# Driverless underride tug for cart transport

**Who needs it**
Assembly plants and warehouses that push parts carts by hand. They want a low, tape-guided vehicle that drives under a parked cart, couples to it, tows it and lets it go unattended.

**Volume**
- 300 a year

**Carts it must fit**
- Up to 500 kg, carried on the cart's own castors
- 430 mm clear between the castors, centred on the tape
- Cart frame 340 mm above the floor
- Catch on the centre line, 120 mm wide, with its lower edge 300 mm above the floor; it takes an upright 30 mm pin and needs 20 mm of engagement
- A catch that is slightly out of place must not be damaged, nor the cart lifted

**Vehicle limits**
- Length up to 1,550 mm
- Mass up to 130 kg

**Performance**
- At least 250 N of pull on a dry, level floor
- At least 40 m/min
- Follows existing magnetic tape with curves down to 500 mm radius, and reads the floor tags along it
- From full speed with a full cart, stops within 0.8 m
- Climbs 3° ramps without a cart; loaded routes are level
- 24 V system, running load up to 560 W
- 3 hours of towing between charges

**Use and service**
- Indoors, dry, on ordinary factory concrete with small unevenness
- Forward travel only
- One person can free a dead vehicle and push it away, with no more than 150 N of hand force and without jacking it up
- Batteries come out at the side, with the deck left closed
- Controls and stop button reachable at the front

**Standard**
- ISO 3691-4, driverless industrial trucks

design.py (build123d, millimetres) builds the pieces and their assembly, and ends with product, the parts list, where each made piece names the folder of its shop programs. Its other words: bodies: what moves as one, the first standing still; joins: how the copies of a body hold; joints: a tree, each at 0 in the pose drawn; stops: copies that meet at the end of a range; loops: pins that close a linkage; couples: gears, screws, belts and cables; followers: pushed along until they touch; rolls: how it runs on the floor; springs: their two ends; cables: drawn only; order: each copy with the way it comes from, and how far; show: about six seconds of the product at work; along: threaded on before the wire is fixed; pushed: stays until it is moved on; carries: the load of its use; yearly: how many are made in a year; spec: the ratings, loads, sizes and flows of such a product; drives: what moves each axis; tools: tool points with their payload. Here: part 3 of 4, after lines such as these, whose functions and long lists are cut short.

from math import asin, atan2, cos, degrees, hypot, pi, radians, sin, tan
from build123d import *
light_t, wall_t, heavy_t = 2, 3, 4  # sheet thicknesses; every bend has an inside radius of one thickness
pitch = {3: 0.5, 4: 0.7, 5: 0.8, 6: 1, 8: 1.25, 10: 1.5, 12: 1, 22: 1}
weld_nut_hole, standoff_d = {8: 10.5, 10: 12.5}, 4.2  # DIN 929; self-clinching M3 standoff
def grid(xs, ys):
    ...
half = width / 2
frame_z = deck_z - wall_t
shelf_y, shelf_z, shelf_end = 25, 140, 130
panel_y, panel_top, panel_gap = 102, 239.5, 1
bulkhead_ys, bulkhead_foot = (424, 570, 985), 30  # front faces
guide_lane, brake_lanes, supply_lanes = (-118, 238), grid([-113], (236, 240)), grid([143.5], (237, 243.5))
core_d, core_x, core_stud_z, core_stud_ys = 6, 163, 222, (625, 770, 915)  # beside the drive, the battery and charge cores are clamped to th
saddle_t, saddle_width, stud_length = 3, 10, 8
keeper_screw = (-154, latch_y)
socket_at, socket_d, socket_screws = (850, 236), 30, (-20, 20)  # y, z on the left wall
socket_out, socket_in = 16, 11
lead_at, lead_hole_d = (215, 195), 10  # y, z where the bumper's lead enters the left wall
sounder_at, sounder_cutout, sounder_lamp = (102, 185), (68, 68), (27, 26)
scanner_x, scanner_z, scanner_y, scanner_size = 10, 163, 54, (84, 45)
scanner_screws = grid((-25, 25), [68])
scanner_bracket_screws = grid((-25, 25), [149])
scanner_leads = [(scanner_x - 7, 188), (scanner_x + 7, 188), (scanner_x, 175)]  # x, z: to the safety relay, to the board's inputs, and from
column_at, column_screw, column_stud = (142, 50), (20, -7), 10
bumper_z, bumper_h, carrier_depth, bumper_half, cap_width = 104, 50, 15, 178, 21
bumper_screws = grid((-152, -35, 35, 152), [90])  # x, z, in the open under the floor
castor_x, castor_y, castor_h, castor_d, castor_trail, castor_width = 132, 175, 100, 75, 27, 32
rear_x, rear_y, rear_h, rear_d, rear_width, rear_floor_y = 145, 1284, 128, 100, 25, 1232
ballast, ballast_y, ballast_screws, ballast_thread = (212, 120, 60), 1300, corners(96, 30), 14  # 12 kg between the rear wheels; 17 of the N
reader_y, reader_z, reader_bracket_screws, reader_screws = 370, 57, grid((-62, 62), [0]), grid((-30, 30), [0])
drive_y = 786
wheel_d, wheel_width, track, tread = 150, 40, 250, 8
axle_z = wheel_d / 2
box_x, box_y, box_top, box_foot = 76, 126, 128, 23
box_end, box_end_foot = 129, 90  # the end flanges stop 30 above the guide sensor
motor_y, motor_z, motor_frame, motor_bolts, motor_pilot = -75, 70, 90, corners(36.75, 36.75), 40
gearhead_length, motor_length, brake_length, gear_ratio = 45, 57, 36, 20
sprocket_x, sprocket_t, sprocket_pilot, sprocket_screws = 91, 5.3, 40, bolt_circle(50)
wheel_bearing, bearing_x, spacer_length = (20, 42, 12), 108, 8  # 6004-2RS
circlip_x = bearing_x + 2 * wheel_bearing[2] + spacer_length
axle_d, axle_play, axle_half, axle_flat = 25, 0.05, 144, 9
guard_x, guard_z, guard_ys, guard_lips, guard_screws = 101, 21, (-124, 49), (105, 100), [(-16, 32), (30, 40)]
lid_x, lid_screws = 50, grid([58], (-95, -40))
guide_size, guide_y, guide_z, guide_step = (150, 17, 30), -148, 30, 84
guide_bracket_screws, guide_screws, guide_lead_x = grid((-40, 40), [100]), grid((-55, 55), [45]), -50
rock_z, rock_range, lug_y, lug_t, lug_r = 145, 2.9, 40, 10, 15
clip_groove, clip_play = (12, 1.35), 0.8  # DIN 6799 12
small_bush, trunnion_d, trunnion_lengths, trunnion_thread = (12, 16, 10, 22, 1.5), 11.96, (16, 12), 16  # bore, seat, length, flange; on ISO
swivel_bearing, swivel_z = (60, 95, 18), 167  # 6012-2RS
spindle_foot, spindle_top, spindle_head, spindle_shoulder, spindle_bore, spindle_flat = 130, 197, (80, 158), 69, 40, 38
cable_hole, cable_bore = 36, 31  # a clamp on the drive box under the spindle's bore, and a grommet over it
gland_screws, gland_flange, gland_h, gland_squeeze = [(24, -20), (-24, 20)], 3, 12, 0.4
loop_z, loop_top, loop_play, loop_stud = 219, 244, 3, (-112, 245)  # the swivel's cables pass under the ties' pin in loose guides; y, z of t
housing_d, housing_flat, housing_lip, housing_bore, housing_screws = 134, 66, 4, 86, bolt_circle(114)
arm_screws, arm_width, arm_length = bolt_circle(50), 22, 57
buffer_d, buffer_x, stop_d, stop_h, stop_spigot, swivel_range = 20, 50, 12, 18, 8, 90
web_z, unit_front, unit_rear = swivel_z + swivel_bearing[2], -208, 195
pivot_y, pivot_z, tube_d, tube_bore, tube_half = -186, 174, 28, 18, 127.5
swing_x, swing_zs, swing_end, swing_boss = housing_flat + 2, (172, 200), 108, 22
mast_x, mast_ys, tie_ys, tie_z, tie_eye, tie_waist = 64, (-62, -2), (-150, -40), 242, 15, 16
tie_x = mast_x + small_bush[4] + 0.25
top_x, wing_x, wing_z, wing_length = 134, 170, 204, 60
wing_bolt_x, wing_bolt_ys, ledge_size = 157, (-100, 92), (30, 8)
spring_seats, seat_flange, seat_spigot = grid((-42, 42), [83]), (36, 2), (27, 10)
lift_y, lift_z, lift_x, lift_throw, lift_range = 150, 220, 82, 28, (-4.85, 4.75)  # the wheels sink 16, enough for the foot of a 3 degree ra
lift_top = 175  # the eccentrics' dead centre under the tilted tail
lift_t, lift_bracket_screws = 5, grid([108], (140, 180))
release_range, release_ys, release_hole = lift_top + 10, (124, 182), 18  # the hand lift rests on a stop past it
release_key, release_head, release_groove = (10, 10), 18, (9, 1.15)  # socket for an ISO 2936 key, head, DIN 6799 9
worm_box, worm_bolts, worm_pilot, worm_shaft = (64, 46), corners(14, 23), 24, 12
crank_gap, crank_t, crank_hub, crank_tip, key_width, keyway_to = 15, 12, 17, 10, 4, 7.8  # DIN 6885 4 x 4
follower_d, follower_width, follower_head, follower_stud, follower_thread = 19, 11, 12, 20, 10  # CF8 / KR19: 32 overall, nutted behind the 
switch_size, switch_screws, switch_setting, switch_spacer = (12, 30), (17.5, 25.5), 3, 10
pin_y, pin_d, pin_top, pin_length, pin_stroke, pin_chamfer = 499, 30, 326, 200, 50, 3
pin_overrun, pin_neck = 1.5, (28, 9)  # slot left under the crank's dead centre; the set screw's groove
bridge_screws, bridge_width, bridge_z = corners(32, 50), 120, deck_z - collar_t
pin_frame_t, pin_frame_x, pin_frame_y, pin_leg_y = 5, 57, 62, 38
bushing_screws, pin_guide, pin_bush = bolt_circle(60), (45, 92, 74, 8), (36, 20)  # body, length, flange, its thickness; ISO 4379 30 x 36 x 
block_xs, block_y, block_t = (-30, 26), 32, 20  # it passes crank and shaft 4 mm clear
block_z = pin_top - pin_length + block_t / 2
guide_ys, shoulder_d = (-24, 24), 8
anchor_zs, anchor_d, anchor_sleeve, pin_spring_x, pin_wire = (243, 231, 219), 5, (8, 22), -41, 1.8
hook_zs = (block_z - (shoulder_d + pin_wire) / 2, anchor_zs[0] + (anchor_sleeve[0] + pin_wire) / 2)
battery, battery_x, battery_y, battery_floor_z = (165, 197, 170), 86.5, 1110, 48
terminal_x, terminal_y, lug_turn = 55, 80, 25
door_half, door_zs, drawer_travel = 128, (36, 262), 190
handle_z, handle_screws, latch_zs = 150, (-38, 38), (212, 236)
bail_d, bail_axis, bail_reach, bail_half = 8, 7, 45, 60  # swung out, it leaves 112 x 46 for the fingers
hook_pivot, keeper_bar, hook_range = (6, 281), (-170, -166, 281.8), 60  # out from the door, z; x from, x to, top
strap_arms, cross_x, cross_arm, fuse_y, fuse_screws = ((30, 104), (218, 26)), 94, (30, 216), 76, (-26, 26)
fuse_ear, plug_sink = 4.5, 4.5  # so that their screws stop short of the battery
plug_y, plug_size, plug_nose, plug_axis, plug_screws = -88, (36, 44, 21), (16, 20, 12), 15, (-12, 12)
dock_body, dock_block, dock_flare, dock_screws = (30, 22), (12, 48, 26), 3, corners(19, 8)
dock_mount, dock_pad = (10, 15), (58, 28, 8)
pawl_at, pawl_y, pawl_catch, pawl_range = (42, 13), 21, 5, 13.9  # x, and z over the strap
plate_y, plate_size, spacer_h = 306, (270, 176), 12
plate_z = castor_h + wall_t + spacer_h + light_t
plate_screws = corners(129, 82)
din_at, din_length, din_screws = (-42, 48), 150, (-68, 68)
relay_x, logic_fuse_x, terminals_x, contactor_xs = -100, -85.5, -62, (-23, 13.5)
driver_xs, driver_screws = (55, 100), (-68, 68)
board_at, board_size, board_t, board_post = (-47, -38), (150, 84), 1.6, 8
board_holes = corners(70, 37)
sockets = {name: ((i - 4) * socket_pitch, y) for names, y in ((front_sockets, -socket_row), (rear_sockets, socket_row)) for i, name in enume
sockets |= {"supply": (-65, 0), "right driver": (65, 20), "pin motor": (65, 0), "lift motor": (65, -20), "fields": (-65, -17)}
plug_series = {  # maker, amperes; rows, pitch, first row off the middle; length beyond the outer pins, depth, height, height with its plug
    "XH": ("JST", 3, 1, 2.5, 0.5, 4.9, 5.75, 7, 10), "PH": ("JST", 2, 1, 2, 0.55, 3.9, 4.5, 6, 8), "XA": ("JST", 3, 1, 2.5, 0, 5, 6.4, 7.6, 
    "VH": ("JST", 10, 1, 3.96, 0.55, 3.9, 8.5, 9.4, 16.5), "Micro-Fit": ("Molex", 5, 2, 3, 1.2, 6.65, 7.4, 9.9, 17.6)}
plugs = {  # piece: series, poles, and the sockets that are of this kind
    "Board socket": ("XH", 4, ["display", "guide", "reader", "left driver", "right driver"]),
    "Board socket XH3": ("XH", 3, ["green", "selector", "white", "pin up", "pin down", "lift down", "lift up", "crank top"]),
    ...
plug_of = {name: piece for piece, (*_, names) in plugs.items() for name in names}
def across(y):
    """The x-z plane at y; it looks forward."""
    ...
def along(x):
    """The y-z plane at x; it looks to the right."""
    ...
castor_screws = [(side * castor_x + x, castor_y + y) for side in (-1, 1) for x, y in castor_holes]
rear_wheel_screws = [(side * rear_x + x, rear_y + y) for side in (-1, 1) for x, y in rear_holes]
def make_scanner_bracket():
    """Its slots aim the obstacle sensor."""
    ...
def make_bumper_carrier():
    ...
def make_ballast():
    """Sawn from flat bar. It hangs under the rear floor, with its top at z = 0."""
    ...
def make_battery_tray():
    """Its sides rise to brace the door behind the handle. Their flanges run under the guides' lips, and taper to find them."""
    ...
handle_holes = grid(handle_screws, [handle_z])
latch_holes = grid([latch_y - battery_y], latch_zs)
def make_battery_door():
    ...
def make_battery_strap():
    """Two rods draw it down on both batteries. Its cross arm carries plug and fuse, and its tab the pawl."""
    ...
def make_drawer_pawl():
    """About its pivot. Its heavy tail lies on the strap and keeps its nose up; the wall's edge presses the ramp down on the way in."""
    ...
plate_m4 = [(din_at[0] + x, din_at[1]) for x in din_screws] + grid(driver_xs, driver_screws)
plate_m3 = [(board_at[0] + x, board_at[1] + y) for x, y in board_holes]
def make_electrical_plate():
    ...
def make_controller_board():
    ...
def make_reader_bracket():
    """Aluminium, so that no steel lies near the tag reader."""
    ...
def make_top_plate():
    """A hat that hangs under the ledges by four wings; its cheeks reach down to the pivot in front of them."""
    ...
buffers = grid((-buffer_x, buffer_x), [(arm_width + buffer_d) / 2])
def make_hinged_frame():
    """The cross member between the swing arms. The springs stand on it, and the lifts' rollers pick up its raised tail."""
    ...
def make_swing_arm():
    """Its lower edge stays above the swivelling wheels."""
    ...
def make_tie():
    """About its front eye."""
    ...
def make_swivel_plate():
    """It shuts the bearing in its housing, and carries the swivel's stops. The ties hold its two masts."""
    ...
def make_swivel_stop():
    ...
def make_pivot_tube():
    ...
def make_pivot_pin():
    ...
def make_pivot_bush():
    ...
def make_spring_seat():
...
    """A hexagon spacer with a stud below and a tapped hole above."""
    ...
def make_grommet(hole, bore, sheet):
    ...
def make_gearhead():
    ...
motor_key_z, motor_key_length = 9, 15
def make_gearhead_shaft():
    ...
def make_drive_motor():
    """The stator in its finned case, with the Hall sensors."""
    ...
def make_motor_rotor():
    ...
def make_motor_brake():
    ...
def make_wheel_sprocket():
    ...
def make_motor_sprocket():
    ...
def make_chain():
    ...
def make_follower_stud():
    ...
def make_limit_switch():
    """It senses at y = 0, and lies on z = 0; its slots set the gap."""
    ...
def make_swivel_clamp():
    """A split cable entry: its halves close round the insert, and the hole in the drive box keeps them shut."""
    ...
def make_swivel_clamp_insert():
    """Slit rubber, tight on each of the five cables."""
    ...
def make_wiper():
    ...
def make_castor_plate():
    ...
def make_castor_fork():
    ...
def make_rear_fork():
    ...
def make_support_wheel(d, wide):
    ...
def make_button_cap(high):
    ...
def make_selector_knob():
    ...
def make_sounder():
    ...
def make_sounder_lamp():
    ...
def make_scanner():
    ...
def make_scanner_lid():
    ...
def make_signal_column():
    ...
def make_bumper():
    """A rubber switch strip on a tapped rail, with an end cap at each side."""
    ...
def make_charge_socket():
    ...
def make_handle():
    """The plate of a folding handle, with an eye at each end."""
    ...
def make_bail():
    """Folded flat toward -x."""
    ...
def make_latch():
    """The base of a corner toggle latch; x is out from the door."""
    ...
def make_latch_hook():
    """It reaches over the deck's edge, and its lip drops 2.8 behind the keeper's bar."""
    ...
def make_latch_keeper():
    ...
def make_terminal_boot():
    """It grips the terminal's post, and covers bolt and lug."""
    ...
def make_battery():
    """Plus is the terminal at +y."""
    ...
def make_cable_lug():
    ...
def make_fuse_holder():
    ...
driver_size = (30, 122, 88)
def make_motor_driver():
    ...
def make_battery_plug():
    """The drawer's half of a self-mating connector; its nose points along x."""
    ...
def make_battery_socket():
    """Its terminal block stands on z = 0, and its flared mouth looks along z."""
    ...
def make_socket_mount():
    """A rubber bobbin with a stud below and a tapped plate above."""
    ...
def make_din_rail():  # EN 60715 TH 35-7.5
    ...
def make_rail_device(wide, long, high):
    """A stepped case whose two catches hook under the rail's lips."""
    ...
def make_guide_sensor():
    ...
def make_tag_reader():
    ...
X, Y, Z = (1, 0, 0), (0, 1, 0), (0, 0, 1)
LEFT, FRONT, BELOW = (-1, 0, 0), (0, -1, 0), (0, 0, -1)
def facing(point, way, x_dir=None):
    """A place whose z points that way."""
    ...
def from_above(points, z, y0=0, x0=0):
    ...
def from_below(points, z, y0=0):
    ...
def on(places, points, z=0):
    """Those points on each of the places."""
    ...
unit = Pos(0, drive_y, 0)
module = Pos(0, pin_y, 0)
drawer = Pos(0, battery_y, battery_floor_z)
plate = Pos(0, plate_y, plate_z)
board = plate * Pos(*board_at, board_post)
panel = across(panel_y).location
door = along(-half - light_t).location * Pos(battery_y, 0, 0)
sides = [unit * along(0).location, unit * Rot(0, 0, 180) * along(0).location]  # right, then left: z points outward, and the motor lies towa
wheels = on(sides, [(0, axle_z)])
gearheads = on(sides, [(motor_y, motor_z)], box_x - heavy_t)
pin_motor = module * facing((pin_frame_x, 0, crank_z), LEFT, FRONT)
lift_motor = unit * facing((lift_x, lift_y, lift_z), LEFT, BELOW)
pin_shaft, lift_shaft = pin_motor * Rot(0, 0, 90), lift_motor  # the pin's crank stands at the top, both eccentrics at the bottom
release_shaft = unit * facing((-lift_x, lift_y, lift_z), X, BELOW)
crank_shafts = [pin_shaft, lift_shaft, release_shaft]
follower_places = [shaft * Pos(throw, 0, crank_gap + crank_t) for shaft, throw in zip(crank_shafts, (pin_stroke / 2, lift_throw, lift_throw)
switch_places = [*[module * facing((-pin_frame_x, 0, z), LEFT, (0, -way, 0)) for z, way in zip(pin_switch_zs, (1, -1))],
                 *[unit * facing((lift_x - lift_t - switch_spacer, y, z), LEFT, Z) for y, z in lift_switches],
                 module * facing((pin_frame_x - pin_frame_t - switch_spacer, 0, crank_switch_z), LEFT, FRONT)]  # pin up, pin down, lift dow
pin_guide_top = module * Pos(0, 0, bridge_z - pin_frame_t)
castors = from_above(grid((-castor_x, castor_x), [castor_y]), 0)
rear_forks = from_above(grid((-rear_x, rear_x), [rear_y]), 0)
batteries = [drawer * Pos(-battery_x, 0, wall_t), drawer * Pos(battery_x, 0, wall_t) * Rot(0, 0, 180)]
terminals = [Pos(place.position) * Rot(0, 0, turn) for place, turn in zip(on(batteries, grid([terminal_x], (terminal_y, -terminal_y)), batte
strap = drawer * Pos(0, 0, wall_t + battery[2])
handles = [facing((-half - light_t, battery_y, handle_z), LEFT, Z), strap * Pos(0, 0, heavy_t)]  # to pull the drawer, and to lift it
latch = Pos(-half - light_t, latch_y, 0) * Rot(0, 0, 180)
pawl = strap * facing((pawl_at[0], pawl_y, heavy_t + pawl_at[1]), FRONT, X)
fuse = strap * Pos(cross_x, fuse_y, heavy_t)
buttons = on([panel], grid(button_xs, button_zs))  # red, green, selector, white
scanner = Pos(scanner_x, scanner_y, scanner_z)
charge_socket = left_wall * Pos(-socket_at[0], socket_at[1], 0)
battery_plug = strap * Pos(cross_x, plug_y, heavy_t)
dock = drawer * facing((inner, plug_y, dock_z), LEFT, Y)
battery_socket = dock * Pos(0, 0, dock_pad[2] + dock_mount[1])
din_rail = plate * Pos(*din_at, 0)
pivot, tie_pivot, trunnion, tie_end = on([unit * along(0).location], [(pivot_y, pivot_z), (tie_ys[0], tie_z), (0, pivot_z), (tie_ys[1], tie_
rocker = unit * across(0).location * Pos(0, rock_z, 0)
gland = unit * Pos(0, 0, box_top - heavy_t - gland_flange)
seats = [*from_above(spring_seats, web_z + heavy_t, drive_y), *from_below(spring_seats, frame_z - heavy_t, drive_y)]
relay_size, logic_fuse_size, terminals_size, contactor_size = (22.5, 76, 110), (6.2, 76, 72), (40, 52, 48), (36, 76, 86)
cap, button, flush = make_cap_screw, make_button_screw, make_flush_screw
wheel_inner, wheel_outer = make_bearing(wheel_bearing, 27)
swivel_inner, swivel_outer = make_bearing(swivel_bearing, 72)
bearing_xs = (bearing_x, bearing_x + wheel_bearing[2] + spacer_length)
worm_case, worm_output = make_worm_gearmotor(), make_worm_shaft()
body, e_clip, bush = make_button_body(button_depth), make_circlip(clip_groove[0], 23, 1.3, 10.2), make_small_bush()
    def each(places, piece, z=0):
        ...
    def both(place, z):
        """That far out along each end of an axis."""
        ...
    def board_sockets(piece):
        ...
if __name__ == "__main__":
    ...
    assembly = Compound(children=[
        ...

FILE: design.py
        buttons[0] * body,  # Red button-1
        buttons[0] * Pos(0, 0, 5) * make_button_cap(9),  # Red cap-1
        buttons[1] * body,  # Green button-1
        buttons[1] * Pos(0, 0, 5) * make_button_cap(5),  # Green cap-1
        buttons[2] * body,  # Selector-1
        buttons[2] * Pos(0, 0, 5) * make_selector_knob(),  # Selector knob-1
        buttons[3] * body,  # White button-1
        buttons[3] * Pos(0, 0, 5) * make_button_cap(5),  # White cap-1
        panel * Pos(*sounder_at, 0) * make_sounder(),  # Sounder-1
        panel * Pos(*sounder_at, 0) * Pos(*sounder_lamp, 3) * make_sounder_lamp(),  # Sounder lamp-1
        Pos(scanner_x, 0, 0) * make_scanner_bracket(),  # Scanner bracket-1
        *each(on([panel * Pos(scanner_x, 0, 0)], scanner_bracket_screws, light_t), button(4, 6)),  # Scanner bracket screw
        scanner * make_scanner(),  # Obstacle sensor-1
        scanner * Pos(0, 0, scanner_size[1] - 4) * make_scanner_lid(),  # Obstacle sensor lid-1
        *each(from_below([(scanner_x + x, y) for x, y in scanner_screws], scanner_z - light_t), button(4, 8)),  # Scanner screw
        Pos(*column_at, shelf_z) * make_signal_column(),  # Signal column-1
        Pos(*column_at, shelf_z) * Pos(*column_screw, 2) * button(3, 6),  # Column screw-1
        Pos(*column_at, shelf_z - wall_t - 6) * make_nut(12, 18, 6),  # Column nut-1
        Location() * make_bumper_carrier(),  # Bumper carrier-1
        Pos(0, 0, bumper_z) * make_bumper(),  # Bumper strip-1
        *each([facing((x, shelf_y + wall_t, z), Y) for x, z in bumper_screws], cap(5, 12)),  # Bumper screw
        charge_socket * make_charge_socket(),  # Charge socket-1
        *each(on([charge_socket], grid(socket_screws, [0]), 2), button(3, 6)),  # Socket screw

        *each(castors, make_castor_plate()),  # Castor plate
        *each(castors, make_castor_fork()),  # Castor fork
        *each([c * facing((0, castor_trail, castor_d / 2), X) for c in castors], make_support_wheel(castor_d, castor_width)),  # Castor wheel
        *each(rear_forks, make_rear_fork()),  # Rear fork
        *each([c * facing((0, 0, rear_d / 2), X) for c in rear_forks], make_support_wheel(rear_d, rear_width)),  # Rear wheel
        *each(from_below(castor_screws, castor_h - 3) + from_below(rear_wheel_screws, rear_h - 3), cap(6, 12)),  # Castor screw
        Pos(0, ballast_y, rear_h) * make_ballast(),  # Ballast-1
        *each(from_above(ballast_screws, rear_h + wall_t, ballast_y), cap(8, 16)),  # Ballast screw
        Pos(0, reader_y, 0) * make_reader_bracket(),  # Reader bracket-1
        *each(from_below(reader_bracket_screws, castor_h - light_t, reader_y), button(5, 8)),  # Reader bracket screw
        Pos(0, reader_y, reader_z) * make_tag_reader(),  # Tag reader-1
        *each(from_below(reader_screws, reader_z - 16, reader_y), cap(4, 25)),  # Reader screw
        *each(from_above(reader_screws, reader_z + light_t, reader_y), make_nut(4, 7, 3.2)),  # Reader nut

        unit * make_top_plate(),  # Top plate-1
        *each(from_below(grid((-wing_bolt_x, wing_bolt_x), wing_bolt_ys), wing_z - heavy_t, drive_y), cap(8, 12)),  # Wing bolt
        unit * make_hinged_frame(),  # Hinged frame-1
        *each([unit * along(x).location for x in (swing_x, -swing_x - lug_t)], make_swing_arm()),  # Swing arm
        *each([tie_pivot * Pos(0, 0, x) for x in (tie_x, -tie_x - lug_t)], make_tie()),  # Tie
        pivot * make_pivot_tube(),  # Pivot tube-1
        *each([pivot, tie_pivot], make_pivot_pin()),  # Pivot pin
        *each(both(pivot, -tube_half) + both(tie_pivot, tie_x), make_pivot_bush()),  # Pivot bush
        *each([place * Rot(0, 0, -90) for pin in (pivot, tie_pivot) for place in both(pin, top_x + clip_play)], e_clip),  # E-clip
        *each(both(trunnion, swing_x) + both(tie_end, tie_x) + both(rocker, lug_y) + [release_shaft, release_shaft * Pos(0, 0, lift_x - top_x)], bush),  # Small bush
        *each(both(trunnion, housing_flat), make_shoulder_screw(trunnion_d, trunnion_lengths[0])),  # Trunnion screw
        *each(both(tie_end, mast_x), make_shoulder_screw(trunnion_d, trunnion_lengths[1])),  # Tie screw
        *each([place * Rot(180, 0, 0) for place in both(tie_end, mast_x - heavy_t)], make_lock_nut(10)),  # Tie nut
        *each(seats, make_spring_seat()),  # Spring seat
        *each([seat * Pos(0, 0, -heavy_t) * Rot(180, 0, 0) for seat in seats], flush(5, 12)),  # Seat screw
        *each(seats[:2], make_drive_spring(), seat_flange[1]),  # Drive spring
        unit * Pos(0, 0, swivel_z - housing_lip) * make_swivel_housing(),  # Swivel housing-1
        unit * make_swivel_plate(),  # Swivel plate-1
        *each(from_above(housing_screws, web_z + heavy_t, drive_y), cap(6, 20)),  # Housing screw
        unit * Pos(0, 0, swivel_z) * swivel_outer,  # Swivel bearing outer-1
        unit * Pos(0, 0, swivel_z) * swivel_inner,  # Swivel bearing inner-1
        unit * make_swivel_spindle(),  # Swivel spindle-1
        unit * Pos(0, 0, web_z) * make_circlip(spindle_groove[0], 68, 2, 6),  # Spindle circlip-1

        unit * Pos(0, 0, spindle_top) * make_stop_arm(),  # Stop arm-1
        *each(from_above(arm_screws, spindle_top + heavy_t, drive_y), cap(4, 10)),  # Arm screw
        *each(from_above(buffers, web_z + heavy_t, drive_y), make_swivel_stop()),  # Swivel stop
        *each(from_above(buffers, web_z + heavy_t + 3, drive_y), make_ring(stop_d - 1, buffer_d, 14)),  # Swivel buffer
        *each(both(rocker, spindle_flat), make_shoulder_screw(trunnion_d, trunnion_lengths[0])),  # Rock pin
        *each(both(rocker, lug_y), make_rock_lug()),  # Rock lug
        unit * make_drive_box(),  # Drive box-1
        unit * Pos(*box_lead, box_top - heavy_t) * make_grommet(box_lead_d, 14, heavy_t),  # Box grommet-1
        unit * Pos(0, 0, spindle_top) * make_grommet(cable_hole, cable_bore, heavy_t),  # Swivel grommet-1
        gland * make_swivel_clamp(),  # Swivel clamp-1
        gland * make_swivel_clamp_insert(),  # Swivel clamp insert-1
        *each([place * Rot(180, 0, 0) for place in on([gland], gland_screws)], button(4, 6)),  # Swivel clamp screw
        wheels[0] * make_axle(),  # Axle-1
        *each(on(sides, [(0, axle_z + axle_flat)], box_x), make_axle_keeper()),  # Axle keeper
        *each(on(sides, keeper_holes, box_x + heavy_t), button(4, 8)),  # Keeper screw
        *each([unit, unit * Rot(0, 0, 180)], make_chain_guard()),  # Chain guard
        *each(on(sides, guard_screws, box_x + wall_t), button(4, 8)),  # Guard screw
        *each([unit, unit * Rot(0, 0, 180)], make_chain_lid()),  # Chain lid
        *each(on([unit, unit * Rot(0, 0, 180)], lid_screws, box_top + light_t), button(4, 6)),  # Lid screw
        *each(gearheads, make_gearhead()),  # Gearhead
        *each(gearheads, make_gearhead_shaft()),  # Gearhead shaft
        *each(gearheads, make_drive_motor(), -gearhead_length),  # Drive motor
        *each(gearheads, make_motor_rotor(), -gearhead_length),  # Motor rotor
        *each(gearheads, make_motor_brake(), -gearhead_length - motor_length),  # Motor brake
        *each(on(gearheads, motor_bolts, heavy_t), make_ring(8.4, 16, 1.6)),  # Gearhead washer
        *each(on(gearheads, motor_bolts, heavy_t + 1.6), make_hex_bolt(8, 16, 13, 5.3)),  # Gearhead bolt
        *each(on(gearheads, [(9.5, 0)], motor_key_z), make_key(5, motor_key_length)),  # Motor key
        *each(on(sides, [(motor_y, motor_z)], sprocket_x), make_motor_sprocket()),  # Motor sprocket
        *each([side * facing((motor_y + 15.5, motor_z, sprocket_x - 5.5), X) for side in sides], make_set_screw(5, 6)),  # Sprocket set screw
        *each(sides, make_chain(), sprocket_x + sprocket_t / 2),  # Chain
        *each(wheels, make_wheel_sprocket(), sprocket_x),  # Wheel sprocket
        *each([place * Rot(180, 0, 0) for place in on(wheels, sprocket_screws, sprocket_x)], cap(5, 12)),  # Sprocket screw
        *each(wheels, make_wheel_hub()),  # Wheel hub
        *each(wheels, make_tyre()),  # Tyre
        *each([wheel * Pos(0, 0, x) for wheel in wheels for x in bearing_xs], wheel_outer),  # Wheel bearing outer
        *each([wheel * Pos(0, 0, x) for wheel in wheels for x in bearing_xs], wheel_inner),  # Wheel bearing inner
        *each(wheels, make_outer_spacer(), bearing_x + wheel_bearing[2]),  # Outer spacer
        *each(wheels, make_inner_spacer(), bearing_x + wheel_bearing[2]),  # Inner spacer
        *each(wheels, make_circlip(36, hub_groove[0], 1.75, 8), circlip_x),  # Hub circlip
        *each(wheels, make_circlip(axle_groove[0], 23.4, 1.2, 3), circlip_x),  # Axle circlip
        unit * make_guide_bracket(),  # Guide bracket-1
        *each(on([unit * across(-box_end - light_t).location], guide_bracket_screws), button(4, 6)),  # Guide bracket screw
        unit * Pos(*guide_lead, guide_step) * make_grommet(lead_hole_d, 7, light_t),  # Guide grommet-1
        unit * Pos(0, guide_y, guide_z) * make_guide_sensor(),  # Guide sensor-1
        *each(on([unit * across(guide_y - light_t).location], guide_screws), button(4, 8)),  # Guide screw

        unit * make_lift_bracket(),  # Lift bracket-1
        unit * make_release_bracket(),  # Release bracket-1
        *each(from_above(lift_bracket_screws, frame_z, drive_y), flush(5, 10)),  # Lift bracket screw
        *each(on([unit * along(lift_t - lift_x).location], release_stops), make_swivel_stop()),  # Release stop
        release_shaft * make_release_shaft(),  # Release shaft-1
        release_shaft * Pos(0, 0, release_clip_z) * make_circlip(release_groove[0], 18.5, 1.1, 7.6),  # Release clip-1
        lift_motor * worm_case,  # Lift gearmotor-1
        lift_shaft * worm_output,  # Lift shaft-1
        *each([lift_shaft, release_shaft], make_lift_eccentric(), crank_gap),  # Lift eccentric
        pin_motor * worm_case,  # Pin gearmotor-1
        pin_shaft * worm_output,  # Pin motor shaft-1
        pin_shaft * Pos(0, 0, crank_gap) * make_pin_crank(),  # Pin crank-1
        *each([place * Rot(180, 0, 0) for place in on([pin_motor, lift_motor], worm_bolts, 6 - worm_box[1])], cap(5, 45)),  # Gearmotor screw
        *each(on(crank_shafts, [(-key_floor, 0)], crank_gap), make_key(key_width, crank_t)),  # Crank key
        *each([shaft * facing((-key_floor - key_width - 8, 0, crank_gap + crank_t / 2), LEFT) for shaft in crank_shafts], make_set_screw(5, 8)),  # Crank set screw
        *each(follower_places, make_follower_stud()),  # Follower stud
        *each(follower_places, make_ring(10.06, follower_d, follower_width), 0.65),  # Follower roller
        *each(follower_places, make_nut(8, 13, 6.8), -crank_t - 6.8),  # Follower nut
        *each(switch_places, make_limit_switch()),  # Limit switch
        *each(on(switch_places[:2], grid([0], switch_screws), switch_size[0]), cap(3, 16)),  # Switch screw
        *each(on(switch_places[2:], grid([0], switch_screws), switch_size[0]), cap(3, 25)),  # Long switch screw
        *each(on(switch_places[2:], grid([0], switch_screws), -switch_spacer), make_ring(3.2, 7, switch_spacer)),  # Switch spacer

        module * make_pin_frame(),  # Pin frame-1
        module * along(pin_frame_x - pin_frame_t).location * make_pin_motor_plate(),  # Pin motor plate-1
        *each(from_above(bridge_screws, bridge_z + heavy_t, pin_y), cap(8, 16)),  # Bridge screw
        *each(from_below(bridge_screws, bridge_z - pin_frame_t, pin_y), make_weld_nut(8)),  # Bridge nut
        pin_guide_top * make_pin_guide(),  # Pin guide-1
        *each([pin_guide_top * Pos(0, 0, -z) for z in (pin_bush[1], pin_guide[1])], make_pin_bush()),  # Pin bush
        *each(from_below(bushing_screws, bridge_z - pin_frame_t - pin_guide[3], pin_y), cap(6, 20)),  # Bushing screw
        module * Pos(0, 0, bridge_z) * make_pin_collar(),  # Pin collar-1
        module * Pos(0, 0, bridge_z) * make_wiper(),  # Wiper-1
        module * Pos(0, 0, pin_top - pin_length) * make_tow_pin(),  # Tow pin-1
        module * Pos(0, 0, block_z) * make_pin_block(),  # Pin block-1
        module * facing((0, -pin_neck[0] / 2 - 16, block_z), FRONT) * make_set_screw(8, 16),  # Pin set screw-1
        *each([module * facing((block_xs[0], y, block_z), LEFT) for y in guide_ys], make_shoulder_screw()),  # Shoulder screw
        module * facing((block_xs[0], 0, block_z), LEFT) * make_shoulder_screw(),  # Flag screw-1
        *each([module * facing((-pin_frame_x, y, anchor_zs[0]), LEFT) for y in guide_ys], make_hex_bolt(anchor_d, 35, 8, 3.5)),  # Spring anchor
        *each([module * facing((pin_frame_t - pin_frame_x, y, anchor_zs[0]), X) for y in guide_ys], make_ring(5.3, *anchor_sleeve)),  # Anchor sleeve
        *each([module * facing((pin_frame_t - pin_frame_x + anchor_sleeve[1], y, anchor_zs[0]), X) for y in guide_ys], make_lock_nut(anchor_d)),  # Anchor nut
        *each([module * Pos(pin_spring_x, y, hook_zs[0]) * Rot(0, 0, 90) for y in guide_ys], make_pin_spring()),  # Pin spring

        drawer * make_battery_tray(),  # Battery tray-1
        door * make_battery_door(),  # Battery door-1
        *each(handles, make_handle()),  # Door handle
        *each(handles, make_bail()),  # Handle bail
        *each(on(handles[:1], grid([0], handle_screws), 2), button(6, 8)),  # Handle screw
        *each(on([door], handle_holes, light_t), make_clinch_nut(6)),  # Handle nut
        latch * make_latch(),  # Door latch-1
        latch * make_latch_hook(),  # Latch hook-1
        *each([place * Rot(180, 0, 0) for place in on([door], latch_holes, -2)], button(4, 6)),  # Latch screw
        *each(on([door], latch_holes, light_t), make_clinch_nut(4)),  # Door nut
        Pos(*keeper_screw, frame_z) * make_latch_keeper(),  # Latch keeper-1
        Pos(*keeper_screw, frame_z + 1.5) * button(4, 8),  # Latch keeper screw-1
        *each(batteries, make_battery()),  # Battery
        *each(terminals, make_cable_lug()),  # Cable lug
        *each(terminals, make_hex_bolt(6, 10, 10, 4), 1.5),  # Terminal bolt
        *each(terminals, make_terminal_boot()),  # Terminal boot
        strap * make_battery_strap(),  # Battery strap-1
        *each(on([drawer], grid([0], handle_screws), 190), make_rod(6, 190)),  # Strap rod
        *each(on(handles[1:], grid([0], handle_screws), 2), make_lock_nut(6)),  # Strap nut
        pawl * Pos(0, 0, -heavy_t - 0.5) * make_drawer_pawl(),  # Drawer pawl-1
        pawl * Rot(180, 0, 0) * make_shoulder_screw(6, heavy_t + 1),  # Pawl screw-1
        fuse * make_fuse_holder(),  # Main fuse-1
        *each(on([fuse], grid([0], fuse_screws), fuse_ear), cap(4, 8)),  # Fuse screw
        battery_plug * make_battery_plug(),  # Battery plug-1
        *each(on([battery_plug], grid([0], plug_screws), plug_size[2] - plug_sink), cap(4, 20)),  # Plug screw
        battery_socket * make_battery_socket(),  # Battery socket-1
        *each(on([dock], dock_screws, dock_pad[2]), make_socket_mount()),  # Socket mount
        *each(on([battery_socket], dock_screws, dock_block[0]), cap(4, 16)),  # Dock screw

        *each(on([plate], plate_screws, -light_t - spacer_h), make_spacer(5, 8, spacer_h, 6)),  # Plate spacer
        plate * make_electrical_plate(),  # Electrical plate-1
        *each(on([plate], plate_screws), cap(5, 10)),  # Plate screw
        din_rail * make_din_rail(),  # Switchgear rail-1
        *each(on([din_rail], grid(din_screws, [0]), 1), button(4, 8)),  # Rail screw
        plate * Pos(relay_x, din_at[1], 0) * make_rail_device(*relay_size),  # Safety relay-1
        plate * Pos(logic_fuse_x, din_at[1], 0) * make_rail_device(*logic_fuse_size),  # Logic fuse-1
        plate * Pos(terminals_x, din_at[1], 0) * make_rail_device(*terminals_size),  # Terminal block-1
        *each(on([plate], grid(contactor_xs, [din_at[1]])), make_rail_device(*contactor_size)),  # Contactor
        *each(on([plate], grid(driver_xs, [0])), make_motor_driver()),  # Motor driver
        *each(on([plate], grid(driver_xs, driver_screws), 4), cap(4, 12)),  # Driver screw
        *each(on([plate], plate_m4, -light_t - 3.2), make_nut(4, 7, 3.2)),  # Plate nut
        *each(on([plate], plate_m3, -light_t), make_ring(3, standoff_d, board_post + light_t)),  # Board spacer
        board * make_controller_board(),  # Controller board-1
        *each(on([board], board_holes, board_t), cap(3, 6)),  # Board screw
        *board_sockets("Board socket"),  # Board socket
        *board_sockets("Board socket XH3"),  # Board socket XH3
        *board_sockets("Board socket XH2"),  # Board socket XH2
        *board_sockets("Board socket PH3"),  # Board socket PH3
        *board_sockets("Board socket PH4"),  # Board socket PH4
        *board_sockets("Board socket PH5"),  # Board socket PH5
        *board_sockets("Board socket XA2"),  # Board socket XA2
        *board_sockets("Board socket XA4"),  # Board socket XA4
        *board_sockets("Board socket VH2"),  # Board socket VH2
        *board_sockets("Board socket MF4"),  # Board socket MF4
    ])


# ================================================================ the product
def made(name, material, finish):
    return {name: {"folder": name.lower().replace(" ", "_"), "material": material, "finish": finish}}


def bought(name, what, finish=None, grams=None, material=None, threads=None):
    words = {"bought": what, "finish": finish, "grams": grams, "material": material, "threads": threads}
    return {name: {key: value for key, value in words.items() if value}}


def tapped(d, points, start, end, plane=Plane.XY, male=False):
    """Threads at those points of a plane, from one height over it to another."""
    return [{"male": male, "d": d, "pitch": pitch[d], "from": plane.from_local_coords((*p, start)), "to": plane.from_local_coords((*p, end))} for p in points]


def stud(d, start, end):
    return tapped(d, [(0, 0)], start, end, male=True)


def named(name, *numbers):
    return [f"{name}-{n}" for n in numbers]


def first(name, count, start=1):
    return named(name, *range(start, start + count))


def one(*names):
    return [f"{name}-1" for name in names]


def put(copies, way=None, travel=40, **more):
    copies = [copies] if isinstance(copies, str) else copies
    return {"put": copies, **({"from": way, "travel": travel} if way else {}), **more}


def group(name, *steps):
    return {"group": name, "steps": list(steps)}


def hinge(name, parent, at, axis, **more):
    return {"name": name, "type": "hinge", "on": parent, "moves": name, "at": at.position, "axis": axis, **more}


steel, white, grey, zinc = "mild steel S235", "#f1f2ea paint", "#4a4e55 paint", "zinc steel"
gearmotor = "brushless motor 24 V 200 W 3000 rpm with planetary gearbox 20:1, Hall sensors and spring-applied brake"
pin_gearmotor, lift_gearmotor = "self-locking worm gear motor 24 V 30 W, 20 rpm, 6 N m", "self-locking worm gear motor 24 V 36 W, 10 rpm, 12 N m"
cam_follower, swivel_castor, fixed_castor = "needle cam follower CF8, 19 x 11, M8 stud", "swivel castor 75 mm, polyurethane, 100 kg", "fixed castor 100 x 25 mm, polyurethane, 150 kg"
touch_screen, battery_meter, obstacle_sensor = "touch display 24 V 3 W, RS-485", "battery meter 24 V", "infrared obstacle sensor 24 V 4 W, 3 m, three fields in eight sets chosen by three inputs"
stop_button = "short-body one-piece emergency stop 22 mm, two normally closed contacts"
cable_entry = "split cable entry for a 36 mm hole, with a five-hole insert and strain relief to EN 62444"
folding_handle, toggle_latch, sounder = "folding handle 120 mm, 500 N", "corner toggle latch", "snap-in melody sounder 24 V 3 W"
push_buttons = {"Red": ("one-piece lit push button 22 mm 24 V, red", "#e8283c plastic"), "Green": ("one-piece push button 22 mm, green, two contacts", "#1c8a3c plastic"), "White": ("one-piece push button 22 mm, white", "white plastic")}

pieces = {}
for entry in [
    *[made(name, steel, white) for name in ("Left wall", "Right wall", "Bulkhead", "Rear wall", "Nose panel", "Shelf", "Front floor", "Rear floor", "Battery floor", "Seam rail", "Deck rail",
                                            "Pin bridge", "Drive ledge", "Socket ledge", "Panel tab", "Front cover", "Middle cover", "Rear cover", "Hatch", "Bumper carrier", "Battery tray", "Battery door")],
    *[made(name, steel, grey) for name in ("Top plate", "Hinged frame", "Swing arm", "Tie", "Pivot tube", "Swivel plate", "Drive box", "Rock lug", "Swivel stop", "Release bracket", "Ballast")],
    *[made(name, steel, "#2b2b2e paint") for name in ("Switch panel", "Scanner bracket")],
    *[made(name, steel, zinc) for name in ("Battery strap", "Drawer pawl", "Stop arm", "Axle keeper", "Chain guard", "Lift bracket", "Pin frame", "Pin motor plate")],
    *[made(name, "aluminium 5052-H32", "aluminium") for name in ("Electrical plate", "Reader bracket", "Guide bracket", "Chain lid")],
    *[made(name, "free-cutting steel 11SMnPb30", zinc) for name in ("Rear post", "Pin guide", "Spring seat", "Inner spacer", "Outer spacer")],
    *[made(name, "steel C45", "blackened steel") for name in ("Pivot pin", "Release shaft", "Axle", "Swivel housing", "Swivel spindle", "Pin collar", "Pin block", "Pin crank", "Lift eccentric")],
    *[made(name, "steel C45", zinc) for name in ("Wheel hub", "Stop rail")],
    made("Tyre", "TPU", "#e08a1e plastic"), made("Pivot bush", "phosphor bronze", "bronze"), made("Tow pin", "hardened shaft steel", "steel"),
    made("Drive spring", "spring steel", zinc), made("Pin spring", "spring steel", "blackened steel"), made("Controller board", "FR4", "green plastic"),

    *[bought(name, size) for size, names in {
        "ISO10642 M4x8": ["Cover screw"], "ISO10642 M5x10": ["Lift bracket screw"], "ISO10642 M5x12": ["Seat screw"],
        "ISO7380 M3x6": ["Column screw", "Socket screw"], "ISO7380 M4x6": ["Scanner bracket screw", "Latch screw", "Guide bracket screw", "Lid screw", "Swivel clamp screw"], "ISO7380 M5x8": ["Reader bracket screw"],
        "ISO7380 M4x8": ["Scanner screw", "Guide screw", "Rail screw", "Keeper screw", "Guard screw", "Latch keeper screw"], "ISO7380 M6x8": ["Handle screw"],
        "ISO4762 M3x25": ["Long switch screw"], "ISO4762 M6x20": ["Bushing screw", "Housing screw"], "ISO4032 M8": ["Follower nut"], "ISO7040 M10": ["Tie nut"], "DIN6799 9": ["Release clip"],
        "ISO4762 M3x6": ["Board screw"], "ISO4762 M3x16": ["Switch screw"], "ISO4762 M4x8": ["Fuse screw"], "ISO4762 M4x10": ["Arm screw", "Clamp screw"], "ISO4762 M4x12": ["Driver screw"], "ISO4762 M4x16": ["Dock screw"],
        "ISO4762 M4x20": ["Plug screw"], "ISO4762 M4x25": ["Reader screw"], "ISO4762 M5x10": ["Plate screw"], "ISO4762 M5x12": ["Bumper screw", "Sprocket screw"],
        "ISO4762 M5x45": ["Gearmotor screw"], "ISO4762 M6x12": ["Castor screw"], "ISO4762 M8x12": ["Wing bolt"],
        "ISO4017 M5x35": ["Spring anchor"], "ISO4017 M6x10": ["Terminal bolt"], "ISO4017 M8x16": ["Gearhead bolt"], "ISO4017 M10x35": ["Post bolt"],
        "ISO4026 M5x6": ["Sprocket set screw"], "ISO4026 M5x8": ["Crank set screw"], "ISO4026 M8x16": ["Pin set screw"],
        "ISO4032 M4": ["Reader nut", "Plate nut", "Saddle nut"], "ISO7040 M5": ["Anchor nut"], "ISO7040 M6": ["Strap nut"], "ISO7089 M8": ["Gearhead washer"], "ISO7089 M10": ["Post washer"],
        "CLINCH M4": ["Deck nut", "Scanner nut", "Door nut"], "CLINCH M5": ["Floor nut"], "CLINCH M6": ["Castor nut", "Handle nut"], "STANDOFF M3x10": ["Board spacer"],
        "ROD M6x190": ["Strap rod"], "DIN6799 12": ["E-clip"], "BEARING 6004": ["Wheel bearing outer", "Wheel bearing inner"]}.items() for name in names],
    *[bought(name, "ISO4762 M8x16", "blackened steel") for name in ("Bridge screw", "Ballast screw")], bought("Meter screw", "ISO7380 M3x8", "blackened steel"), bought("Panel screw", "ISO7380 M4x8", "blackened steel"),
    bought("Weld nut", "weld nut DIN 929 M10", white, 9, steel, tapped(10, [(0, 0)], -1, 8)), bought("Bridge nut", "weld nut DIN 929 M8", zinc, 5, steel, tapped(8, [(0, 0)], -1, 6.5)),
    *[bought(name, "shoulder screw ISO 7379 8 x 30, M6", "blackened steel", 19, "steel", stud(6, 0, -11)) for name in ("Shoulder screw", "Flag screw")],
    *[bought(name, "shoulder screw ISO 7379 12 x 16, M10", "blackened steel", 39, "steel", stud(10, 0, -trunnion_thread)) for name in ("Rock pin", "Trunnion screw")],
    bought("Tie screw", "shoulder screw ISO 7379 12 x 12, M10", "blackened steel", 36, "steel", stud(10, 0, -trunnion_thread)),
    bought("Pawl screw", "shoulder screw 6 x 5, M5", "blackened steel", 5, "steel", stud(5, 0, -9.5)),
    bought("Small bush", "flanged oil-filled sintered bronze bush 12 x 16 x 10", "bronze", 8, "sintered bronze"), bought("Pin bush", "graphite-plugged bronze bush ISO 4379 30 x 36 x 20", "bronze", 50, "bronze"),
    bought("Anchor sleeve", "spacer sleeve 5.3 x 8 x 22", zinc, 5, "steel"), bought("Switch spacer", "spacer sleeve 3.2 x 7 x 10", "aluminium", 1, "aluminium"),
    bought("Plate spacer", "hexagon spacer M5 x 12", "brass", 5, "brass", stud(5, 0, -6) + tapped(5, [(0, 0)], spacer_h, 2)),
    bought("Motor key", "parallel key DIN 6885 5 x 5 x 15", "steel", 3, "steel"), bought("Crank key", "parallel key DIN 6885 4 x 4 x 12", "steel", 2, "steel"),
    bought("Spindle circlip", "circlip DIN 471 60 x 2", "blackened steel", 13, "spring steel"), bought("Axle circlip", "circlip DIN 471 20 x 1.2", "blackened steel", 1.3, "spring steel"),
    bought("Hub circlip", "circlip DIN 472 42 x 1.75", "blackened steel", 5, "spring steel"),
    bought("Swivel bearing outer", "ball bearing 6012-2RS, 60 x 95 x 18", "steel", 290, "steel"),
    bought("Swivel bearing inner", "ball bearing 6012-2RS, 60 x 95 x 18", "steel", 130, "steel"),
    bought("Wiper", "wiper seal 30 x 42 x 6", "black rubber", 6, "rubber NBR"),
    bought("Swivel buffer", "rubber buffer sleeve 20 x 14 for a 12 mm post", "black rubber", 4, "rubber NBR"),
    *[bought(name, "screw-down cable tie holder with two ties", "white plastic", 3, "plastic") for name in ("Guide cable clamp", "Motor cable clamp")],
    *[bought(name, "stud-mounted cable saddle with tie", "white plastic", 2, "plastic") for name in ("Wall saddle", "Floor saddle")],
    *[bought(name, "stud-mounted cable saddle with a tie and a loose nylon loop", "white plastic", 5, "plastic") for name in ("Right loop guide", "Left loop guide")],
    bought("Weld stud", "weld stud ISO 13918 PT M4 x 8", "steel", 1, steel, stud(4, stud_length, 0.8)),
    bought("Swivel clamp", cable_entry, "black plastic", 8, "plastic"), bought("Swivel clamp insert", cable_entry, "black rubber", 8, "rubber NBR"),
    bought("Bulkhead grommet", "open grommet for a 64 mm hole", "black rubber", 6, "rubber EPDM"), bought("Box grommet", "open grommet for a 20 mm hole", "black rubber", 2, "rubber EPDM"),
    bought("Small grommet", "open grommet for a 10 mm hole in 3 mm sheet", "black rubber", 1, "rubber EPDM"), bought("Swivel grommet", "open grommet for a 36 mm hole", "black rubber", 3, "rubber EPDM"),
    bought("Floor plug", "blind grommet for a 30 mm hole", "black rubber", 3, "rubber EPDM"), bought("Terminal boot", "battery terminal boot", "black rubber", 4, "rubber EPDM"),
    bought("Glide strip", "self-adhesive UHMW-PE glide strip 25 x 1", "white plastic", 8, "plastic"),
    *[bought(name, "open grommet for a 10 mm hole in 2 mm sheet", "black rubber", 1, "rubber EPDM") for name in ("Guide grommet", "Scanner grommet")],

    bought("Gearhead", gearmotor, "aluminium", 750, "aluminium", tapped(8, motor_bolts, 0, -14)), bought("Gearhead shaft", gearmotor, "steel", 350, "steel"),
    bought("Drive motor", gearmotor, "black paint", 1100, "aluminium"), bought("Motor rotor", gearmotor, "steel", 450, "steel"), bought("Motor brake", gearmotor, zinc, 500, "steel"),
    bought("Motor sprocket", "hardened sprocket 06B-1, 16 teeth, 15 mm keyed bore", "blackened steel", 120, "steel", tapped(5, [(0, -5.5)], 16, 9.8, Plane.YZ)),
    bought("Wheel sprocket", "hardened plate sprocket 06B-1, 24 teeth, 40 mm bore", "blackened steel", 110, "steel"), bought("Chain", "roller chain 06B-1, 36 links", "steel", 140, "steel"),
    bought("Pin gearmotor", pin_gearmotor, "aluminium", 800, "aluminium"), bought("Pin motor shaft", pin_gearmotor, "steel", 120, "steel"),
    bought("Lift gearmotor", lift_gearmotor, "aluminium", 850, "aluminium"), bought("Lift shaft", lift_gearmotor, "steel", 120, "steel"),
    bought("Follower stud", cam_follower, "steel", 14, "steel", stud(8, follower_thread - follower_stud, -follower_stud)), bought("Follower roller", cam_follower, "steel", 15, "steel"),
    bought("Limit switch", "inductive limit switch 24 V, NPN, 4 mm", "#f0a020 plastic", 20, "plastic"),
    bought("Castor plate", swivel_castor, zinc, 220, "steel"), bought("Castor fork", swivel_castor, zinc, 230, "steel"), bought("Castor wheel", swivel_castor, "#e08a1e plastic", 200, "polyurethane"),
    bought("Rear fork", fixed_castor, zinc, 350, "steel"), bought("Rear wheel", fixed_castor, "#e08a1e plastic", 400, "polyurethane"),

    bought("Display", touch_screen, "#dcdccd plastic", 220, "plastic"), bought("Display mask", touch_screen, "#123c30 plastic", 2, "plastic"),
    bought("Display screen", touch_screen, "#9ff0f0 plastic", 25, "glass"),
    bought("Battery meter", battery_meter, "black plastic", 40, "plastic"), bought("Meter window", battery_meter, "#aab48c plastic", 1, "plastic"),
    bought("Stop ring", "emergency stop ring 60 mm", "#f0dc10 plastic", 3, "plastic"),
    bought("Emergency stop", stop_button, "black plastic", 40, "plastic", stud(22, 0, -14)), bought("Stop mushroom", stop_button, "#a01018 plastic", 12, "plastic"),
    *[bought(f"{colour} button", what, "black plastic", 25, "plastic", stud(22, 0, -14)) | bought(f"{colour} cap", what, finish, 3, "plastic") for colour, (what, finish) in push_buttons.items()],
    bought("Selector", "one-piece selector switch 22 mm", "black plastic", 25, "plastic", stud(22, 0, -14)), bought("Selector knob", "one-piece selector switch 22 mm", "#d8d8d0 plastic", 4, "plastic"),
    bought("Column nut", "thin nut ISO 8675 M12 x 1", zinc, 8, "steel", tapped(12, [(0, 0)], 0, 6)),
    bought("Button nut", "ring nut M22 x 1", "black plastic", 2, "plastic", tapped(22, [(0, 0)], 0, 4)),
    bought("Main breaker", "snap-in rocker circuit breaker 32 V 30 A", "#151012 plastic", 60, "plastic"),
    bought("Sounder", sounder, "#101010 plastic", 150, "plastic"), bought("Sounder lamp", sounder, "#6a1414 plastic", 0.1, "plastic"),
    bought("Obstacle sensor", obstacle_sensor, "#0c0a12 plastic", 230, "plastic", tapped(4, [(x, y - scanner_y) for x, y in scanner_screws], 0, 8)),
    bought("Obstacle sensor lid", obstacle_sensor, "#8a8d70 plastic", 20, "plastic"),
    bought("Signal column", "LED signal column 24 V 1 W, 24 mm", "#dcdccc plastic", 50, "plastic", stud(12, 0, -column_stud)),
    bought("Bumper strip", "safety bumper switch strip 24 V, normally closed", "black rubber", 380, "rubber EPDM", tapped(5, [(x, z - bumper_z) for x, z in bumper_screws], 0, 9, across(shelf_y - light_t))),
    bought("Charge socket", "charge socket 24 V 40 A with cap", "black plastic", 45, "plastic"),
    bought("Guide sensor", "magnetic guide sensor 24 V 1 W, 150 mm, RS-485", "black paint", 180, "aluminium", tapped(4, [(x, z - guide_z) for x, z in guide_screws], 0, -8, Plane.XZ)),
    bought("Tag reader", "RFID tag reader 24 V 2 W, RS-485", "#2850a0 plastic", 180, "plastic"),
    bought("Battery", "sealed lead-acid battery 12 V 40 Ah", "#303236 plastic", 13000, "plastic", tapped(6, grid([terminal_x], (-terminal_y, terminal_y)), battery[2] + 3, battery[2] - 9)),
    bought("Cable lug", "cable lug 6 mm2, M6", "copper", 5, "copper"), bought("Main fuse", "fuse 32 V 40 A in its holder", "black plastic", 40, "plastic"),
    bought("Battery plug", "self-mating two-pole drawer plug 50 A, shrouded", "#c0281e plastic", 45, "plastic"),
    bought("Battery socket", "self-mating two-pole drawer socket 50 A, floating contacts", "#c0281e plastic", 45, "plastic"),
    bought("Socket mount", "rubber-metal buffer 10 x 15, M4 stud and M4 thread, 40 Shore A", "black rubber", 4, "steel and rubber NR", stud(4, 0, -6) + tapped(4, [(0, 0)], dock_mount[1], dock_mount[1] - 5)),
    bought("Door handle", folding_handle, "chrome", 65, "steel"), bought("Handle bail", folding_handle, "chrome", 85, "steel"),
    bought("Door latch", toggle_latch, "chrome", 40, "stainless steel 304"), bought("Latch hook", toggle_latch, "chrome", 8, "stainless steel 304"),
    bought("Latch keeper", "catch plate for the toggle latch", "chrome", 9, "stainless steel 304"),
    bought("Switchgear rail", "top-hat rail TH 35-7.5, 150 mm", zinc, 50, "steel"),
    bought("Safety relay", "safety relay 24 V 2 W, two two-channel inputs, one reset by hand and one by itself, four 6 A contacts", "#f0c810 plastic", 180, "plastic"),
    bought("Logic fuse", "two-level fuse terminal with a 5 A fuse", "black plastic", 30, "plastic"),
    bought("Terminal block", "distribution terminal block 2 x 7 poles, 60 A", "#9a9da0 plastic", 110, "plastic"), bought("Contactor", "DC contactor 24 V 40 A, 36 mm wide, with a mirror contact", "#e4e4e0 plastic", 260, "plastic"),
    bought("Motor driver", "brushless motor driver 24 V 15 A, 30 A peak, with inrush limiter, RS-485", "#202428 paint", 380, "aluminium"),
    *[bought(name, f"keyed socket and plug {plug_series[series][0]} {series}, {poles} poles, {plug_series[series][1]} A", "white plastic", 1, "plastic") for name, (series, poles, _) in plugs.items()],
]:
    pieces |= entry
for name in ("Spindle circlip", "Axle circlip", "Hub circlip"):
    pieces[name]["flexible"] = True
pieces["Release stop"] = pieces["Swivel stop"]
pieces["Battery tray"]["threads"] = tapped(6, grid([0], handle_screws), 0, wall_t)

bodies = {
    "frame": ["Left wall-1"],
    "drive lift": one("Hinged frame", "Pivot tube") + [copy for name in ("Swing arm", "Pivot bush", "Small bush", "Spring seat", "Seat screw") for copy in first(name, 2)],
    "right tie": ["Tie-1", "Pivot bush-3", "Small bush-3"],
    "left tie": ["Tie-2", "Pivot bush-4", "Small bush-4"],
    "carrier": one("Swivel housing", "Swivel plate", "Swivel bearing outer") + first("Housing screw", 4)
    + [copy for name in ("Swivel stop", "Swivel buffer", "Trunnion screw", "Tie screw", "Tie nut") for copy in first(name, 2)],
    "swivel": one("Swivel spindle", "Swivel bearing inner", "Spindle circlip", "Stop arm") + first("Arm screw", 4) + first("Rock pin", 2) + ["Swivel grommet-1"],
    "rock": one("Drive box", "Box grommet", "Swivel clamp", "Swivel clamp insert", "Axle", "Guide bracket", "Guide grommet", "Guide sensor") + named("Small bush", 5, 6)
    + first("Keeper screw", 4) + first("Guard screw", 4) + first("Lid screw", 4) + first("Gearhead washer", 8) + first("Gearhead bolt", 8) + first("Wheel bearing inner", 4)
    + [copy for name in ("Rock lug", "Axle keeper", "Chain guard", "Chain lid", "Gearhead", "Drive motor", "Motor brake", "Chain", "Inner spacer", "Axle circlip", "Guide bracket screw", "Guide screw", "Swivel clamp screw") for copy in first(name, 2)],
    "pin crank": one("Pin motor shaft", "Pin crank", "Crank key", "Crank set screw", "Follower stud", "Follower nut"),
    "pin roller": ["Follower roller-1"],
    "tow pin": one("Tow pin", "Pin block", "Pin set screw", "Flag screw") + first("Shoulder screw", 2),
    "lift eccentric": ["Lift shaft-1", "Lift eccentric-1", "Crank key-2", "Crank set screw-2", "Follower stud-2", "Follower nut-2"],
    "lift roller": ["Follower roller-2"],
    "hand lift": ["Release shaft-1", "Release clip-1", "Lift eccentric-2", "Crank key-3", "Crank set screw-3", "Follower stud-3", "Follower nut-3"],
    "hand lift roller": ["Follower roller-3"],
    "drawer": one("Battery tray", "Battery door", "Door latch", "Battery strap", "Pawl screw", "Main fuse", "Battery plug")
    + [copy for name in ("Door handle", "Handle screw", "Handle nut", "Latch screw", "Door nut", "Battery", "Strap rod", "Strap nut", "Fuse screw", "Plug screw") for copy in first(name, 2)]
    + [copy for name in ("Cable lug", "Terminal bolt", "Terminal boot") for copy in first(name, 4)],
    "latch hook": ["Latch hook-1"],
    "drawer pawl": ["Drawer pawl-1"],
    "door bail": ["Handle bail-1"],
    "lifting bail": ["Handle bail-2"],
}
ties = {"right tie": 1, "left tie": -1}
joints = [
    hinge("drive lift", "frame", pivot, X, range=lift_range),
    hinge("carrier", "drive lift", trunnion, X),
    *[hinge(tie, "frame", tie_pivot * Pos(0, 0, side * (tie_x + lug_t / 2)), X) for tie, side in ties.items()],
    hinge("swivel", "carrier", unit * Pos(0, 0, web_z - swivel_bearing[2] / 2), Z, range=(-swivel_range, swivel_range)),
    hinge("rock", "swivel", rocker, Y, range=(-rock_range, rock_range), after={"lift eccentric": lift_top, "drive lift": lift_range[1]}),
    hinge("pin crank", "frame", pin_shaft, X, range=(0, 180)),
    hinge("pin roller", "pin crank", follower_places[0], X),
    {"name": "tow pin", "type": "slide", "on": "frame", "moves": "tow pin", "at": (0, pin_y, bridge_z - 30), "axis": Z, "range": (-pin_stroke - pin_overrun, 0)},
    hinge("lift eccentric", "frame", lift_shaft, LEFT, range=(0, lift_top)),
    hinge("lift roller", "lift eccentric", follower_places[1], X),
    hinge("hand lift", "frame", release_shaft, LEFT, range=(0, release_range), holds_by="hand"),
    hinge("hand lift roller", "hand lift", follower_places[2], X),
    {"name": "drawer", "type": "slide", "on": "frame", "moves": "drawer", "at": drawer.position, "axis": LEFT, "range": (0, drawer_travel), "after": {"latch hook": hook_range},
     "holds_by": one("Latch hook", "Latch keeper")},
    hinge("latch hook", "drawer", latch * Pos(hook_pivot[0], 0, hook_pivot[1]), FRONT, range=(0, hook_range), holds_by=one("Latch hook", "Door latch")),
    hinge("drawer pawl", "drawer", pawl, FRONT, range=(0, pawl_range), holds_by="hand"),
    hinge("door bail", "drawer", handles[0] * Pos(0, 0, bail_axis), Y, range=(0, 90), slack=True),
    hinge("lifting bail", "drawer", handles[1] * Pos(0, 0, bail_axis), Y, range=(0, 90), slack=True, after={"latch hook": hook_range, "drawer": drawer_travel}),
]
couples, drives, rolling = [], [], []
for n, hand in enumerate(("right", "left"), 1):
    wheel, gearhead, motor = f"{hand} wheel", f"{hand} gearhead", f"{hand} motor"
    bodies[wheel] = [f"{name}-{n}" for name in ("Wheel hub", "Tyre", "Wheel sprocket", "Outer spacer", "Hub circlip")] + first("Wheel bearing outer", 2, 2 * n - 1) + first("Sprocket screw", 4, 4 * n - 3)
    bodies[gearhead] = [f"{name}-{n}" for name in ("Gearhead shaft", "Motor key", "Motor sprocket", "Sprocket set screw")]
    bodies[motor] = [f"Motor rotor-{n}"]
    joints += [hinge(wheel, "rock", wheels[n - 1] * Pos(0, 0, track / 2), X), hinge(gearhead, "rock", gearheads[n - 1], X), hinge(motor, "rock", gearheads[n - 1] * Pos(0, 0, -gearhead_length), X)]
    couples += [{"follows": gearhead, "drive": wheel, "between": [f"Motor sprocket-{n}", f"Wheel sprocket-{n}"], "belt": f"Chain-{n}"},
                {"follows": motor, "drive": gearhead, "ratio": gear_ratio, "between": [f"Motor rotor-{n}", f"Gearhead shaft-{n}"], "unit": True}]
    drives.append({"joint": wheel, "by": [f"Drive motor-{n}", f"Motor rotor-{n}"], "rated": 15, "peak": 24, "speed": 600, "brake": True})  # 0.64 N m x 30 at 80 %; 47 m/min
    rolling.append([wheel, f"Tyre-{n}"])
for n, hand in enumerate(("left", "right"), 1):
    fork, front, rear = f"{hand} castor", f"{hand} castor wheel", f"{hand} rear wheel"
    bodies |= {fork: [f"Castor fork-{n}"], front: [f"Castor wheel-{n}"], rear: [f"Rear wheel-{n}"]}
    joints += [hinge(fork, "frame", castors[n - 1] * Pos(0, 0, castor_h - 12), Z), hinge(front, fork, castors[n - 1] * Pos(0, castor_trail, castor_d / 2), X), hinge(rear, "frame", rear_forks[n - 1] * Pos(0, 0, rear_d / 2), X)]
    rolling += [[front, f"Castor wheel-{n}"], [rear, f"Rear wheel-{n}"]]
# The board limits both worm motors to 2 A. They have no brake: their worms lock themselves
drives += [{"joint": "pin crank", "by": one("Pin gearmotor", "Pin motor shaft"), "rated": 6, "peak": 9, "speed": 120, "brake": True},
           {"joint": "lift eccentric", "by": one("Lift gearmotor", "Lift shaft"), "rated": 12, "peak": 15, "speed": 60, "brake": True}]

clinched = {
    "Left wall-1": named("Deck nut", 1, 7), "Right wall-1": named("Deck nut", 2, 5, 6), "Deck rail-1": ["Deck nut-3"], "Deck rail-2": ["Deck nut-4"],
    "Front floor-1": first("Castor nut", 8) + first("Floor nut", 6), "Rear floor-1": first("Castor nut", 8, 9),
    "Switch panel-1": first("Scanner nut", 2), "Battery door-1": first("Door nut", 2) + first("Handle nut", 2), "Electrical plate-1": first("Board spacer", 4),
}
cross_members = [*first("Bulkhead", 3), *one("Rear wall", "Shelf", "Front floor", "Rear floor", "Battery floor", "Seam rail", "Nose panel"), *first("Deck rail", 2)]
welded = {
    "Left wall-1": one("Weld nut", "Panel tab") + first("Drive ledge", 2) + named("Weld stud", 4, 5), "Right wall-1": ["Weld nut-2", "Panel tab-2", "Socket ledge-1", *first("Drive ledge", 2, 3), *first("Weld stud", 3)],
    "Front floor-1": named("Weld stud", 6, 7), "Top plate-1": ["Release bracket-1", *named("Weld stud", 8, 9)],
    "Bulkhead-1": one("Pin bridge", "Front floor"), "Bulkhead-2": ["Pin bridge-1"], "Rear wall-1": ["Rear floor-1"],
    "Pivot tube-1": first("Swing arm", 2), "Hinged frame-1": first("Swing arm", 2), "Swivel plate-1": first("Swivel stop", 2), "Release bracket-1": first("Release stop", 2), "Drive box-1": first("Rock lug", 2),
    "Battery tray-1": ["Battery door-1", *first("Strap rod", 2)], "Pin frame-1": ["Pin motor plate-1", *first("Bridge nut", 4)],
}
socket_copies = [copy for piece, (*_, names) in plugs.items() for copy in first(piece, len(names))]
joins = [
    *[[member, wall, "weld"] for member in cross_members for wall in one("Left wall", "Right wall")],  # MAG, stitched
    *[[copy, host, "weld"] for host, copies in welded.items() for copy in copies],
    *[[nut, host, "press"] for host, nuts in clinched.items() for nut in nuts],
    *[[f"Swivel buffer-{n}", f"Swivel stop-{n}", "press"] for n in (1, 2)],
    *[[f"Pivot bush-{n}", seat, "press"] for n, seat in enumerate(("Pivot tube-1", "Pivot tube-1", "Tie-1", "Tie-2"), 1)],
    *[[f"Small bush-{n}", seat, "press"] for n, seat in enumerate((*first("Swing arm", 2), *first("Tie", 2), *first("Rock lug", 2), *one("Release bracket", "Top plate")), 1)],
    *[[pressed, "Pin guide-1", "press"] for pressed in first("Pin bush", 2)],
    *[[f"Terminal boot-{n}", f"Battery-{(n + 1) // 2}", "press"] for n in range(1, 5)],
    *[[strip, "Battery floor-1", "glue"] for strip in first("Glide strip", 2)],
    *[[f"Tyre-{n}", f"Wheel hub-{n}", "overmould"] for n in (1, 2)],
    ["Wiper-1", "Pin collar-1", "press"],
    ["Display-1", "Nose panel-1", "snap"], ["Main breaker-1", "Switch panel-1", "snap"], ["Sounder-1", "Switch panel-1", "snap"],
    *[[device, "Switchgear rail-1", "snap"] for device in one("Safety relay", "Logic fuse", "Terminal block") + first("Contactor", 2)],
    *[[f"Bulkhead grommet-{n}", f"Bulkhead-{(n + 1) // 2}", "snap"] for n in range(1, 7)], ["Small grommet-1", "Left wall-1", "snap"], ["Small grommet-2", "Front floor-1", "snap"],
    ["Guide grommet-1", "Guide bracket-1", "snap"], ["Box grommet-1", "Drive box-1", "snap"], *[[grommet, "Switch panel-1", "snap"] for grommet in first("Scanner grommet", len(scanner_leads))],
    ["Swivel grommet-1", "Stop arm-1", "snap"], ["Floor plug-1", "Front floor-1", "snap"],
    *[[socket, "Controller board-1", "solder"] for socket in socket_copies],
]


def cable(d, finish, *stations):
    """A cable along a row of corners, each rounded to 3.3 diameters. A name among them is the body that carries those that follow."""
    body, path = "frame", []
    for station in stations:
        if isinstance(station, str):
            body = station
        else:
            path.append((body, Vector(station)))
    ways = [(b - a).normalized() for (_, a), (_, b) in zip(path, path[1:])]
    through = [[*path[0], ways[0]]]
    for (body, corner), coming, going in zip(path[1:], ways, ways[1:]):
        reach = 3.3 * d * tan(radians(coming.get_angle(going)) / 2)
        through += [[body, corner - coming * reach, coming], [body, corner + going * reach, going]]
    return {"d": d, "finish": finish, "through": [*through, [*path[-1], ways[-1]]]}


def pair(*stations, apart=X, aside=0):
    """Two single 0.75 mm2 wires side by side."""
    return [cable(1.8, finish, *[Vector(station) + Vector(apart) * (aside + off) for station in stations]) for finish, off in ((red, -1.25), (black, 1.25))]


def at(place, x, y, z):
    return (place * Pos(x, y, z)).position


def down_to(x, y, z, high):
    """Comes down from that height on to a terminal."""
    return (x, y, high), (x, y, z)


def up_from(x, y, z, high):
    return down_to(x, y, z, high)[::-1]


def to_board(name, high):
    mated = plug_series[plugs[plug_of[name]][0]][-1]
    return down_to(*at(board, *sockets[name], board_t + mated), high)


def forward(x, z, last):
    """Through the grommets from bulkhead number last to the front bay."""
    return (x, bulkhead_ys[last - 1] + 30, z), (x, bulkhead_ys[0] - 28, z)


def along_loop(loop, lane):
    """From over the swivel down through the loop guide, straight under the ties' pin, and up to its clamp on the front bulkhead."""
    (x, z), y = loop, bulkhead_ys[1]
    return at(unit, x, loop_stud[0] + 35, z), (x, y - 6, z), (lane[0], y - 42, lane[1]), forward(*lane, 1)[1]


def along_wall(side, lane, start):
    """A battery or charge core: out to the wall's saddles at that y, and back into its lane through the grommets."""
    (x, z), jog = lane, 28
    return [(side * u, y, z) for u, y in ((x, start), (core_x, start - jog), (core_x, core_stud_ys[0] - 14), (x, core_stud_ys[0] - 14 - jog))]


def from_charger(lane):
    (x, z), y = lane, socket_at[0]
    return (socket_in - half, y, z), (-x, y, z), *along_wall(-1, lane, y - 27)


def over(a, b, high):
    """From one terminal up to that height, and down on to another."""
    return *up_from(*a, high), *down_to(*b, high)


red, black, signal, blue = "#c0281e plastic", "black rubber", "#6e7276 plastic", "#4a6fa8 plastic"
relay_z, logic_fuse_z, block_top, contactor_z, driver_z = (plate_z + size[2] for size in (relay_size, logic_fuse_size, terminals_size, contactor_size, driver_size))
lug_z, breaker_y = at(terminals[0], 0, 0, 4).Z, panel_y + 40
plug_back, fuse_side, socket_front = cross_x - plug_size[0] / 2, cross_x - 11, battery_y + plug_y - dock_block[1] / 2
plus_lane, minus_lane = supply_lanes
